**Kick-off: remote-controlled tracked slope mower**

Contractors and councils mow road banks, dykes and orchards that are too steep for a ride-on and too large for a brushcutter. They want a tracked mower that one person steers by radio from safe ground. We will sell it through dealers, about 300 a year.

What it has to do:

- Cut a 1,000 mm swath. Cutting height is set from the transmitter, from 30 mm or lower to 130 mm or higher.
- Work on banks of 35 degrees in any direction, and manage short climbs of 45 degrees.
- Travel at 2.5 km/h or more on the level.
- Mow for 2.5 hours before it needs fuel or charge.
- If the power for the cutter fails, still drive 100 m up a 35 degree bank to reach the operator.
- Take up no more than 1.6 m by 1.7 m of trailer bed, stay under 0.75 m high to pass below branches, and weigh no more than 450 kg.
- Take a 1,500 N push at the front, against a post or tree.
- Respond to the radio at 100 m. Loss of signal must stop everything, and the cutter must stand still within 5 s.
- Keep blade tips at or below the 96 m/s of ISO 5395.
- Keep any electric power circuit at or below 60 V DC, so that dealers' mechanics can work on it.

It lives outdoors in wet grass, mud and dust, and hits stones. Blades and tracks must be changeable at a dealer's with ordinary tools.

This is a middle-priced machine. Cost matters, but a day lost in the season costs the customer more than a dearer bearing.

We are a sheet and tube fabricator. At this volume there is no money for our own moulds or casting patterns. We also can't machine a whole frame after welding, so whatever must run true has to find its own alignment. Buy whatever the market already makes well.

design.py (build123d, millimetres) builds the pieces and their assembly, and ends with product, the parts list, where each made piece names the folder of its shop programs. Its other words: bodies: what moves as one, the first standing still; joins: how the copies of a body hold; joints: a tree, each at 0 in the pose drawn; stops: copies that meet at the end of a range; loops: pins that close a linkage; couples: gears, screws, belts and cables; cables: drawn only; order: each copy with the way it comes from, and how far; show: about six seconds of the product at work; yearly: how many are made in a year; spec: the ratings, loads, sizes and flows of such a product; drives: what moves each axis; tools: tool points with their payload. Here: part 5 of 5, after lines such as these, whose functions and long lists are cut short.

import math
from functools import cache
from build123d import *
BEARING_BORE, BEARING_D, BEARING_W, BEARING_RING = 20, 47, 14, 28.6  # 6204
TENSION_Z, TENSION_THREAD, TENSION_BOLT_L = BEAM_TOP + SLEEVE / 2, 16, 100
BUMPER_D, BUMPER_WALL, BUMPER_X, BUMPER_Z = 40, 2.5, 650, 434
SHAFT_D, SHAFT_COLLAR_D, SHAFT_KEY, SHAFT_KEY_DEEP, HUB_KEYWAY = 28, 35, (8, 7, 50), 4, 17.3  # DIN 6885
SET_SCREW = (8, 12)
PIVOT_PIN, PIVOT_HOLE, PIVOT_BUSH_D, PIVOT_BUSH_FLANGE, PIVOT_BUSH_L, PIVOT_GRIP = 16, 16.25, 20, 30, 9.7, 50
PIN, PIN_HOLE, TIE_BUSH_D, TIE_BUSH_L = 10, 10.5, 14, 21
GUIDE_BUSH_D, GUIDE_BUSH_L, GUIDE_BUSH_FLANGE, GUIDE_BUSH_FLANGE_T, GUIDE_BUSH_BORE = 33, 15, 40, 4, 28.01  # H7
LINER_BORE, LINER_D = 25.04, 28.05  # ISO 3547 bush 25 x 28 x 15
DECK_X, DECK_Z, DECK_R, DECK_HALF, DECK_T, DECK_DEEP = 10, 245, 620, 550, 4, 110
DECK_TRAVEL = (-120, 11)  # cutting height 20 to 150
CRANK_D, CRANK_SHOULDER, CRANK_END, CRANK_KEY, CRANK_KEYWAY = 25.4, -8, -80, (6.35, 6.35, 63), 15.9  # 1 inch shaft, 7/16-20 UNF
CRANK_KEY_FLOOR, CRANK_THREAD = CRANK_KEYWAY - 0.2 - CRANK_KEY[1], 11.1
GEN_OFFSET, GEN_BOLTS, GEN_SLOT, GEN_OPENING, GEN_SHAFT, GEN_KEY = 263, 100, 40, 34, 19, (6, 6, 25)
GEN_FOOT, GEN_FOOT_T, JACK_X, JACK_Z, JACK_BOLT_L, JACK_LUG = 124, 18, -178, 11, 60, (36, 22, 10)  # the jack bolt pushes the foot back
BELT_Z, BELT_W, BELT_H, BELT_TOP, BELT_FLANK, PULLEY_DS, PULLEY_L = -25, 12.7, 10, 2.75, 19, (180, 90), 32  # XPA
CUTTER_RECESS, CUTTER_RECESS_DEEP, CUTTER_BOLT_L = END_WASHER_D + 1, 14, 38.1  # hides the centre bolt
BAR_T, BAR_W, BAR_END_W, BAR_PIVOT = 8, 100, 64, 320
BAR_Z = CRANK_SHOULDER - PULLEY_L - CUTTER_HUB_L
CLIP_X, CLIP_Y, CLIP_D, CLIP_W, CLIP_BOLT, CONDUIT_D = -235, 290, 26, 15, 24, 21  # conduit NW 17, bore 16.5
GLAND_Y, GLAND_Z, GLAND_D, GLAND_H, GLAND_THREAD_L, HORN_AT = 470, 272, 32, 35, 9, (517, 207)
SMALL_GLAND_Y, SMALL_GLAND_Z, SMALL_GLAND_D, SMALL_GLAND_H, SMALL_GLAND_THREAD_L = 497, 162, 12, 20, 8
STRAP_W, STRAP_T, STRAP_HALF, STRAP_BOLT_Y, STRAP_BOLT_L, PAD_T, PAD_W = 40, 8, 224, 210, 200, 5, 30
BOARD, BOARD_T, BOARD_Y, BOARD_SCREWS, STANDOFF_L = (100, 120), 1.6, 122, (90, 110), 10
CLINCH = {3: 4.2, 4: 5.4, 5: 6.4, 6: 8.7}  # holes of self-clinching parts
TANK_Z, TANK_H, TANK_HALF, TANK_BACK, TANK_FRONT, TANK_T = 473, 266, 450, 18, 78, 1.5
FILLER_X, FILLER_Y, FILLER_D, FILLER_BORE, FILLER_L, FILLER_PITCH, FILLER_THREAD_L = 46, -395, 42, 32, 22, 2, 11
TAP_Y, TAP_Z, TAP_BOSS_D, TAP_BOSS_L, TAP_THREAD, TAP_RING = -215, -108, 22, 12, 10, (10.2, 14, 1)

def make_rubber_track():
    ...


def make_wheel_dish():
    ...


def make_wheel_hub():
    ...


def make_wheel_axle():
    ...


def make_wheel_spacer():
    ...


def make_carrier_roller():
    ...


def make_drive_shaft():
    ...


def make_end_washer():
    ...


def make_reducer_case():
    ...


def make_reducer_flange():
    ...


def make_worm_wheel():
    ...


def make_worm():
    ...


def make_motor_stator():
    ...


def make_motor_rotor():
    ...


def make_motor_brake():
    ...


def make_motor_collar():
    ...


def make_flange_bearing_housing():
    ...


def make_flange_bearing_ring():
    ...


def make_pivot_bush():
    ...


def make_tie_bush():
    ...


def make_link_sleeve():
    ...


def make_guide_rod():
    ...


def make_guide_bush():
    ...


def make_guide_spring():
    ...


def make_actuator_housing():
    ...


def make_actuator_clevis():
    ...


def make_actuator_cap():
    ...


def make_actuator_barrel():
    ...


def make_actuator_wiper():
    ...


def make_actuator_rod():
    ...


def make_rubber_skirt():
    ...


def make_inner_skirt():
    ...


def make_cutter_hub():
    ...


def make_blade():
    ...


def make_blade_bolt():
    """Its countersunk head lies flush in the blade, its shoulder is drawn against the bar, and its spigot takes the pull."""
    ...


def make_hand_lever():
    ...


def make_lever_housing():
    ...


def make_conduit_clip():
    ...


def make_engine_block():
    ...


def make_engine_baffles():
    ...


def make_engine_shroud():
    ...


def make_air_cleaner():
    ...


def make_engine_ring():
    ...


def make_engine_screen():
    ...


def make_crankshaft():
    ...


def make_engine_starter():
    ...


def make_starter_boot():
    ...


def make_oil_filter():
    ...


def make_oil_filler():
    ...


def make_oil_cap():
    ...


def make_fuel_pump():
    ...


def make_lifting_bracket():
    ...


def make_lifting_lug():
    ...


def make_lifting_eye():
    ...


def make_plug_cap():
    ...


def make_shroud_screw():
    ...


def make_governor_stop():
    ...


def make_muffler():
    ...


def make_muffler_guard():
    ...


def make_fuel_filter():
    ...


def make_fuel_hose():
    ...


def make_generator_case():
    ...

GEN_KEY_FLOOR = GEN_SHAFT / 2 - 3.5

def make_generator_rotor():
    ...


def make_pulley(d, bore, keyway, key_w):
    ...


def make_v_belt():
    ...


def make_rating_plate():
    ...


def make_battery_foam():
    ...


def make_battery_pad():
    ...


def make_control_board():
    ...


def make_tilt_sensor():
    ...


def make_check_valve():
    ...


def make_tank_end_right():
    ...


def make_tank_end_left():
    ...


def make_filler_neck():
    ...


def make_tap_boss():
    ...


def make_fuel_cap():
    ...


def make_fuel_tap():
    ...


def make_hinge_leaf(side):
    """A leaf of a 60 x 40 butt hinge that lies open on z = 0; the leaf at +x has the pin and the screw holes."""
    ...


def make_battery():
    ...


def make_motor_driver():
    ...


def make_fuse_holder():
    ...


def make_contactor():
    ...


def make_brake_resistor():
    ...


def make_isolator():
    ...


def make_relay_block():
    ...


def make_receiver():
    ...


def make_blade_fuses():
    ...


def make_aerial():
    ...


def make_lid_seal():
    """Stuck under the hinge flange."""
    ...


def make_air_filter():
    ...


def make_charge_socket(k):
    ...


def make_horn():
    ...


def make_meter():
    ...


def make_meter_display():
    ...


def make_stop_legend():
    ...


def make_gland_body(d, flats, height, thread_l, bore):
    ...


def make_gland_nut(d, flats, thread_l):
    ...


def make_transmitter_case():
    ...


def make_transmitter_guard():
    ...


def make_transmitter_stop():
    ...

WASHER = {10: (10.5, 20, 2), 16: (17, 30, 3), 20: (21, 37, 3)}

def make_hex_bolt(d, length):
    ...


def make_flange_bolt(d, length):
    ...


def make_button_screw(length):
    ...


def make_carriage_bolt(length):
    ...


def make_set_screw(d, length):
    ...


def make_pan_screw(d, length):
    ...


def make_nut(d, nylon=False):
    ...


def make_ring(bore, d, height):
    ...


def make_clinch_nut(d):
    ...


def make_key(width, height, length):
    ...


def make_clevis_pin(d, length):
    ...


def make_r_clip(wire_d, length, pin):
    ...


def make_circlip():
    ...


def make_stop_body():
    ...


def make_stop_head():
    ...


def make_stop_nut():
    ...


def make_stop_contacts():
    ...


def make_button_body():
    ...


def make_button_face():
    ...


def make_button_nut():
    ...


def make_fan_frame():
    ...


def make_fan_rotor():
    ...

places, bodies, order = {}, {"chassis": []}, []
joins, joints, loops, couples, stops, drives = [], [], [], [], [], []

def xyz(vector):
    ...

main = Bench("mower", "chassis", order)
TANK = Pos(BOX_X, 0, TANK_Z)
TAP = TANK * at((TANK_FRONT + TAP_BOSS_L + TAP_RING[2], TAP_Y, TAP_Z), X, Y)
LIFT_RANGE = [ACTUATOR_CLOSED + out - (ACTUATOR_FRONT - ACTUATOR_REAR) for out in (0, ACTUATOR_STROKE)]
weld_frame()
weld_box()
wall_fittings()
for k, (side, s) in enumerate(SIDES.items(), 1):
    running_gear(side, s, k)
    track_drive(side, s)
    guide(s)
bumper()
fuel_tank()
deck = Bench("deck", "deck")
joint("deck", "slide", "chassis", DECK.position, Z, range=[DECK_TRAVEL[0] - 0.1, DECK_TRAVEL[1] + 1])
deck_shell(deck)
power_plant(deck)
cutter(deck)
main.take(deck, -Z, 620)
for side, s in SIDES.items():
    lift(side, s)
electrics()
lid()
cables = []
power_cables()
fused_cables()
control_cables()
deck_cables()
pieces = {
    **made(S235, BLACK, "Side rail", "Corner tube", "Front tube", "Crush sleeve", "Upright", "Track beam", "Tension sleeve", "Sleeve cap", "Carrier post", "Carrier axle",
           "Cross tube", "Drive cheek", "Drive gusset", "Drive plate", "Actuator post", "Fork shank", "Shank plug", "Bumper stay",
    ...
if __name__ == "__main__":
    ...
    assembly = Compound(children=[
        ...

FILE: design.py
        *[place * make_tank_end_right() for place in places["Tank end right"]],  # Tank end right
        *[place * make_tank_end_left() for place in places["Tank end left"]],  # Tank end left
        *[place * make_filler_neck() for place in places["Filler neck"]],  # Filler neck
        *[place * make_tap_boss() for place in places["Tap boss"]],  # Tap boss
        *[place * make_wheel_dish() for place in places["Wheel dish"]],  # Wheel dish
        *[place * make_wheel_hub() for place in places["Wheel hub"]],  # Wheel hub
        *[place * make_end_washer() for place in places["End washer"]],  # End washer
        *[place * make_wheel_hub() for place in places["Idler hub"]],  # Idler hub
        *[place * make_wheel_axle() for place in places["Wheel axle"]],  # Wheel axle
        *[place * make_wheel_spacer() for place in places["Wheel spacer"]],  # Wheel spacer
        *[place * make_link_sleeve() for place in places["Link sleeve"]],  # Link sleeve
        *[place * make_guide_bush() for place in places["Guide bush"]],  # Guide bush
        *[place * make_drive_shaft() for place in places["Drive shaft"]],  # Drive shaft
        *[place * make_cutter_hub() for place in places["Cutter hub"]],  # Cutter hub
        *[place * make_blade_bolt() for place in places["Blade bolt"]],  # Blade bolt
        *[place * make_blade() for place in places["Blade"]],  # Blade
        *[place * make_guide_rod() for place in places["Guide rod"]],  # Guide rod
        *[place * make_pivot_bush() for place in places["Pivot bush"]],  # Pivot bush
        *[place * make_tie_bush() for place in places["Tie bush"]],  # Tie bush
        *[place * make_carrier_roller() for place in places["Carrier roller"]],  # Carrier roller
        *[place * make_guide_spring() for place in places["Guide spring"]],  # Guide spring
        *[place * make_rubber_skirt() for place in places["Rubber skirt"]],  # Rubber skirt
        *[place * make_inner_skirt() for place in places["Inner skirt"]],  # Inner skirt
        *[place * make_motor_collar() for place in places["Motor collar"]],  # Motor collar
        *[place * make_battery_pad() for place in places["Battery pad"]],  # Battery pad
        *[place * make_rating_plate() for place in places["Rating plate"]],  # Rating plate
        *[place * make_control_board() for place in places["Control board"]],  # Control board
        *[place * make_rubber_track() for place in places["Rubber track"]],  # Rubber track
        *[place * make_reducer_case() for place in places["Reducer case"]],  # Reducer case
        *[place * make_worm_wheel() for place in places["Worm wheel"]],  # Worm wheel
        *[place * make_worm() for place in places["Worm"]],  # Worm
        *[place * make_reducer_flange() for place in places["Reducer flange"]],  # Reducer flange
        *[place * make_motor_stator() for place in places["Motor stator"]],  # Motor stator
        *[place * make_motor_rotor() for place in places["Motor rotor"]],  # Motor rotor
        *[place * make_motor_brake() for place in places["Motor brake"]],  # Motor brake
        *[place * make_flange_bearing_housing() for place in places["Flange bearing housing"]],  # Flange bearing housing
        *[place * make_flange_bearing_ring() for place in places["Flange bearing ring"]],  # Flange bearing ring
        *[place * make_actuator_housing() for place in places["Actuator housing"]],  # Actuator housing
        *[place * make_actuator_clevis() for place in places["Actuator clevis"]],  # Actuator clevis
        *[place * make_actuator_cap() for place in places["Actuator cap"]],  # Actuator cap
        *[place * make_actuator_barrel() for place in places["Actuator barrel"]],  # Actuator barrel
        *[place * make_actuator_wiper() for place in places["Actuator wiper"]],  # Actuator wiper
        *[place * make_actuator_rod() for place in places["Actuator rod"]],  # Actuator rod
        *[place * make_engine_block() for place in places["Engine block"]],  # Engine block
        *[place * make_crankshaft() for place in places["Crankshaft"]],  # Crankshaft
        *[place * make_engine_baffles() for place in places["Engine baffles"]],  # Engine baffles
        *[place * make_engine_shroud() for place in places["Engine shroud"]],  # Engine shroud
        *[place * make_air_cleaner() for place in places["Air cleaner"]],  # Air cleaner
        *[place * make_engine_ring() for place in places["Engine ring"]],  # Engine ring
        *[place * make_engine_screen() for place in places["Engine screen"]],  # Engine screen
        *[place * make_engine_starter() for place in places["Engine starter"]],  # Engine starter
        *[place * make_starter_boot() for place in places["Starter boot"]],  # Starter boot
        *[place * make_oil_filter() for place in places["Oil filter"]],  # Oil filter
        *[place * make_oil_filler() for place in places["Oil filler"]],  # Oil filler
        *[place * make_oil_cap() for place in places["Oil cap"]],  # Oil cap
        *[place * make_fuel_pump() for place in places["Fuel pump"]],  # Fuel pump
        *[place * make_fuel_hose() for place in places["Fuel hose"]],  # Fuel hose
        *[place * make_fuel_filter() for place in places["Fuel filter"]],  # Fuel filter
        *[place * make_lifting_bracket() for place in places["Lifting bracket"]],  # Lifting bracket
        *[place * make_lifting_lug() for place in places["Lifting lug"]],  # Lifting lug
        *[place * make_lifting_eye() for place in places["Lifting eye"]],  # Lifting eye
        *[place * make_governor_stop() for place in places["Governor stop"]],  # Governor stop
        *[place * make_plug_cap() for place in places["Plug cap"]],  # Plug cap
        *[place * make_shroud_screw() for place in places["Shroud screw"]],  # Shroud screw
        *[place * make_muffler() for place in places["Muffler"]],  # Muffler
        *[place * make_muffler_guard() for place in places["Muffler guard"]],  # Muffler guard
        *[place * make_generator_case() for place in places["Generator case"]],  # Generator case
        *[place * make_generator_rotor() for place in places["Generator rotor"]],  # Generator rotor
        *[place * make_pulley(PULLEY_DS[0], CRANK_D, CRANK_KEYWAY, CRANK_KEY[0]) for place in places["Engine pulley"]],  # Engine pulley
        *[place * make_pulley(PULLEY_DS[1], GEN_SHAFT, GEN_KEY_FLOOR + GEN_KEY[1] + 0.3, GEN_KEY[0]) for place in places["Generator pulley"]],  # Generator pulley
        *[place * make_v_belt() for place in places["V-belt"]],  # V-belt
        *[place * make_hand_lever() for place in places["Hand lever"]],  # Hand lever
        *[place * make_lever_housing() for place in places["Lever housing"]],  # Lever housing
        *[place * make_conduit_clip() for place in places["Conduit clip"]],  # Conduit clip
        *[place * make_ring(LINER_BORE, LINER_D, GUIDE_BUSH_L) for place in places["Guide liner"]],  # Guide liner
        *[place * make_ring(*TAP_RING) for place in places["Sealing ring"]],  # Sealing ring
        *[place * make_fuel_cap() for place in places["Fuel cap"]],  # Fuel cap
        *[place * make_check_valve() for place in places["Check valve"]],  # Check valve
        *[place * make_fuel_tap() for place in places["Fuel tap"]],  # Fuel tap
        *[place * make_battery() for place in places["Battery"]],  # Battery
        *[place * make_motor_driver() for place in places["Motor driver"]],  # Motor driver
        *[place * make_fuse_holder() for place in places["Main fuse"]],  # Main fuse
        *[place * make_fuse_holder() for place in places["Generator fuse"]],  # Generator fuse
        *[place * make_fuse_holder() for place in places["Starter fuse"]],  # Starter fuse
        *[place * make_fuse_holder() for place in places["Battery shunt"]],  # Battery shunt
        *[place * make_blade_fuses() for place in places["Blade fuses"]],  # Blade fuses
        *[place * make_contactor() for place in places["Contactor"]],  # Contactor
        *[place * make_isolator() for place in places["Isolator"]],  # Isolator
        *[place * make_brake_resistor() for place in places["Brake resistor"]],  # Brake resistor
        *[place * make_relay_block() for place in places["Relay block"]],  # Relay block
        *[place * make_receiver() for place in places["Receiver"]],  # Receiver
        *[place * make_tilt_sensor() for place in places["Tilt sensor"]],  # Tilt sensor
        *[place * make_aerial() for place in places["Aerial"]],  # Aerial
        *[place * make_transmitter_case() for place in places["Transmitter case"]],  # Transmitter case
        *[place * make_transmitter_guard() for place in places["Transmitter guard"]],  # Transmitter guard
        *[place * make_transmitter_stop() for place in places["Transmitter stop"]],  # Transmitter stop
        *[place * make_fan_frame() for place in places["Fan frame"]],  # Fan frame
        *[place * make_fan_rotor() for place in places["Fan rotor"]],  # Fan rotor
        *[place * make_air_filter() for place in places["Air filter"]],  # Air filter
        *[place * make_charge_socket(0) for place in places["Charge socket 48 V"]],  # Charge socket 48 V
        *[place * make_charge_socket(1) for place in places["Charge socket 12 V"]],  # Charge socket 12 V
        *[place * make_horn() for place in places["Horn"]],  # Horn
        *[place * make_meter() for place in places["Battery meter"]],  # Battery meter
        *[place * make_meter_display() for place in places["Meter display"]],  # Meter display
        *[place * make_stop_body() for place in places["Stop body"]],  # Stop body
        *[place * make_stop_head() for place in places["Stop head"]],  # Stop head
        *[place * make_stop_nut() for place in places["Stop nut"]],  # Stop nut
        *[place * make_stop_contacts() for place in places["Stop contacts"]],  # Stop contacts
        *[place * make_stop_legend() for place in places["Stop legend"]],  # Stop legend
        *[place * make_button_body() for place in places["Power button body"]],  # Power button body
        *[place * make_button_face() for place in places["Power button face"]],  # Power button face
        *[place * make_button_nut() for place in places["Power button nut"]],  # Power button nut
        *[place * make_button_body() for place in places["Start button body"]],  # Start button body
        *[place * make_button_face() for place in places["Start button face"]],  # Start button face
        *[place * make_button_nut() for place in places["Start button nut"]],  # Start button nut
        *[place * make_hinge_leaf(-1) for place in places["Hinge lid leaf"]],  # Hinge lid leaf
        *[place * make_hinge_leaf(1) for place in places["Hinge box leaf"]],  # Hinge box leaf
        *[place * make_gland_body(GLAND_D, 36, GLAND_H, GLAND_THREAD_L, CONDUIT_D) for place in places["Gland body"]],  # Gland body
        *[place * make_gland_nut(GLAND_D, 41, GLAND_THREAD_L) for place in places["Gland nut"]],  # Gland nut
        *[place * make_gland_body(SMALL_GLAND_D, 15, SMALL_GLAND_H, SMALL_GLAND_THREAD_L, 6) for place in places["Small gland body"]],  # Small gland body
        *[place * make_gland_nut(SMALL_GLAND_D, 17, SMALL_GLAND_THREAD_L) for place in places["Small gland nut"]],  # Small gland nut
        *[place * make_battery_foam() for place in places["Battery foam"]],  # Battery foam
        *[place * make_lid_seal() for place in places["Lid seal"]],  # Lid seal
        *[place * make_ring(BEARING_BORE, BEARING_RING, BEARING_W) for place in places["Bearing inner ring"]],  # Bearing inner ring
        *[place * make_ring(BEARING_RING, BEARING_D, BEARING_W) for place in places["Bearing outer ring"]],  # Bearing outer ring
        *[place * make_circlip() for place in places["Circlip"]],  # Circlip
        *[place * make_key(*SHAFT_KEY) for place in places["Shaft key"]],  # Shaft key
        *[place * make_key(*GEN_KEY) for place in places["Generator key"]],  # Generator key
        *[place * make_key(*CRANK_KEY) for place in places["Crankshaft key"]],  # Crankshaft key
        *[place * make_clevis_pin(16, 65) for place in places["Clevis pin 16x65"]],  # Clevis pin 16x65
        *[place * make_clevis_pin(10, 45) for place in places["Clevis pin 10x45"]],  # Clevis pin 10x45
        *[place * make_clevis_pin(10, 40) for place in places["Clevis pin 10x40"]],  # Clevis pin 10x40
        *[place * make_r_clip(3.2, 60, PIVOT_PIN) for place in places["R-clip for 16 mm pin"]],  # R-clip for 16 mm pin
        *[place * make_r_clip(2.5, 45, PIN) for place in places["R-clip for 10 mm pin"]],  # R-clip for 10 mm pin
        *[place * make_hex_bolt(CRANK_THREAD, CUTTER_BOLT_L) for place in places["Cutter bolt"]],  # Cutter bolt
        *[place * make_button_screw(25) for place in places["Button screw M10x25"]],  # Button screw M10x25
        *[place * make_carriage_bolt(40) for place in places["Carriage bolt M8x40"]],  # Carriage bolt M8x40
        *[place * make_hex_bolt(10, 50) for place in places["Hex bolt M10x50"]],  # Hex bolt M10x50
        *[place * make_flange_bolt(6, 12) for place in places["Lid bolt M6x12"]],  # Lid bolt M6x12
        *[place * make_flange_bolt(6, 25) for place in places["Skirt bolt M6x25"]],  # Skirt bolt M6x25
        *[place * make_flange_bolt(6, 16) for place in places["Earth bolt M6x16"]],  # Earth bolt M6x16
        *[place * make_flange_bolt(6, 12) for place in places["Flange bolt M6x12"]],  # Flange bolt M6x12
        *[place * make_flange_bolt(6, 16) for place in places["Flange bolt M6x16"]],  # Flange bolt M6x16
        *[place * make_flange_bolt(8, 16) for place in places["Flange bolt M8x16"]],  # Flange bolt M8x16
        *[place * make_flange_bolt(10, 25) for place in places["Flange bolt M10x25"]],  # Flange bolt M10x25
        *[place * make_flange_bolt(10, 30) for place in places["Flange bolt M10x30"]],  # Flange bolt M10x30
        *[place * make_flange_bolt(10, 25) for place in places["Axle bolt M10x25"]],  # Axle bolt M10x25
        *[place * make_flange_bolt(12, 25) for place in places["Roller bolt M12x25"]],  # Roller bolt M12x25
        *[place * make_hex_bolt(6, 45) for place in places["Hex bolt M6x45"]],  # Hex bolt M6x45
        *[place * make_hex_bolt(10, 30) for place in places["Hex bolt M10x30"]],  # Hex bolt M10x30
        *[place * make_hex_bolt(10, 60) for place in places["Hex bolt M10x60"]],  # Hex bolt M10x60
        *[place * make_pan_screw(3, 6) for place in places["Pan screw M3x6"]],  # Pan screw M3x6
        *[place * make_pan_screw(4, 8) for place in places["Pan screw M4x8"]],  # Pan screw M4x8
        *[place * make_pan_screw(4, 12) for place in places["Pan screw M4x12"]],  # Pan screw M4x12
        *[place * make_pan_screw(5, 10) for place in places["Pan screw M5x10"]],  # Pan screw M5x10
        *[place * make_nut(4, nylon=True) for place in places["Nyloc nut M4"]],  # Nyloc nut M4
        *[place * make_nut(6, nylon=True) for place in places["Nyloc nut M6"]],  # Nyloc nut M6
        *[place * make_nut(8, nylon=True) for place in places["Nyloc nut M8"]],  # Nyloc nut M8

        *[place * make_nut(10, nylon=True) for place in places["Nyloc nut M10"]],  # Nyloc nut M10
        *[place * make_nut(16, nylon=True) for place in places["Nyloc nut M16"]],  # Nyloc nut M16
        *[place * make_nut(20, nylon=True) for place in places["Nyloc nut M20"]],  # Nyloc nut M20
        *[place * make_ring(*WASHER[10]) for place in places["Washer M10"]],  # Washer M10
        *[place * make_ring(*WASHER[16]) for place in places["Washer M16"]],  # Washer M16
        *[place * make_ring(*WASHER[20]) for place in places["Washer M20"]],  # Washer M20
        *[place * make_clinch_nut(4) for place in places["Clinch nut M4"]],  # Clinch nut M4
        *[place * make_clinch_nut(5) for place in places["Clinch nut M5"]],  # Clinch nut M5
        *[place * make_clinch_nut(6) for place in places["Clinch nut M6"]],  # Clinch nut M6
        *[place * make_hex_bolt(TENSION_THREAD, TENSION_BOLT_L) for place in places["Tension bolt"]],  # Tension bolt
        *[place * make_hex_bolt(8, JACK_BOLT_L) for place in places["Jack bolt"]],  # Jack bolt
        *[place * make_hex_bolt(8, STRAP_BOLT_L) for place in places["Strap bolt"]],  # Strap bolt
        *[place * make_set_screw(*SET_SCREW) for place in places["Set screw M8x12"]],  # Set screw M8x12
        *[place * make_nut(8) for place in places["Lock nut M8"]],  # Lock nut M8
        *[place * make_nut(16) for place in places["Lock nut M16"]],  # Lock nut M16
        *[place * make_ring(3, CLINCH[3], STANDOFF_L) for place in places["Standoff"]],  # Standoff
    ])

product = {
    "name": "Remote-controlled tracked slope mower",
    "yearly": 300,
    "pieces": pieces,
    "bodies": bodies,
    "joins": joins,
    "joints": joints,
    "loops": loops,
    "couples": couples,
    "stops": stops,
    "drives": drives,
    "tools": [{"on": "Cutter bar-1", "at": [DECK_X, 0, DECK_Z + BAR_Z - BAR_T], "payload_kg": 0}],
    # Minus: common to both rails, switched by the isolator and bonded to the chassis by 16 mm2 and the earth bolt; only the charging sockets and the meter pass it by.
    # 48 V: four 20 Ah batteries in series; 150 A fuse, 200 A changeover contactor; 70 A rated, 140 A peak, on 25 mm2.
    #   Track motors: one 100 A driver each, by a phase cable; Hall sensors by a second cable from that driver.
    #   Generator, 3 kW: by an 80 A fuse on the drivers' side of the contactor. Its regulator reads the shunt and holds the batteries' charge to 6 A.
    #   Upper charging socket, with three poles, and battery meter: a 10 A fuse.
    # 12 V: the fifth battery; 150 A to the starter by a 200 A fuse, on 16 mm2.
    #   Relay block, 30 A fuse: actuators, 8 A each, by the up and down relays and a two-core cable; track brakes, 2 A each, by the brake relay and
    #   a two-core cable; starter solenoid, ignition and the engine's 15 A charging coil by the engine loom.
    #   Lower charging socket, with two poles in a smaller shell: a 10 A fuse.
    #   Control board: a 5 A fuse. It is switched by the power button, feeds the fan, and drives the horn and the coils of contactor and relays.
    #   Stop button: in the supply of all coils and of the drivers' enable inputs. The brakes close, the ignition is earthed, and the contactor lays
    #   drivers and generator on the brake resistor, which with the engine's drag stops the cutter in about 4 s. Loss of radio does the same.
    #   The brake resistor's thermal cut-out lies in series with the stop button, by a two-core cable to the same plug.
    # 5 V, 0.1 A: the board's regulator; receiver with its two aerials, tilt sensor, start button, and speed and direction to each driver.
    # A cable of several cores is drawn as one; lugs, plugs, ties and hose clips are left out
    "cables": cables,
    "order": order,
    "show": [
        {"move": {"cutter": -720, "right lift": -45, "left lift": -45}, "seconds": 1.5},
        {"move": {"cutter": -2160, "right track": 360, "left track": 360}, "seconds": 2, "steady": True},
        {"move": {"cutter": -2880, "right track": 540, "left track": 180}, "seconds": 1, "steady": True},
        {"move": {"cutter": -3600, "right lift": LIFT_RANGE[1], "left lift": LIFT_RANGE[1]}, "seconds": 1.5}],
    # Each actuator lifts half of the deck's 122 kg and of some 10 kg of wet clippings.
    "spec": {"size": [1400, 1500, None], "grams": 385000, "volts": 48,
             "work": [{"drive": "right lift", "by": "motor", "out": "deck", "travel": DECK_TRAVEL[1] - DECK_TRAVEL[0], "newtons": 650, "rated": 3000}],
             "loads": [{"joint": "right track", "newton_metres": 276}, {"joint": "cutter", "newton_metres": 54},
                       {"on": "Bumper tube-1", "newtons": 1500, "way": [-1, 0, 0], "at": [BUMPER_X + BUMPER_D / 2, 0, BUMPER_Z]}],
             "flows": [{"of": "petrol", "bar": 0.03, "in": xyz((TANK * Pos(FILLER_X, FILLER_Y, TANK_H / 2 + 5)).position),
                        "out": xyz((TAP * Pos(-20, 0, 9.5)).position), "bore": 4}]},
}
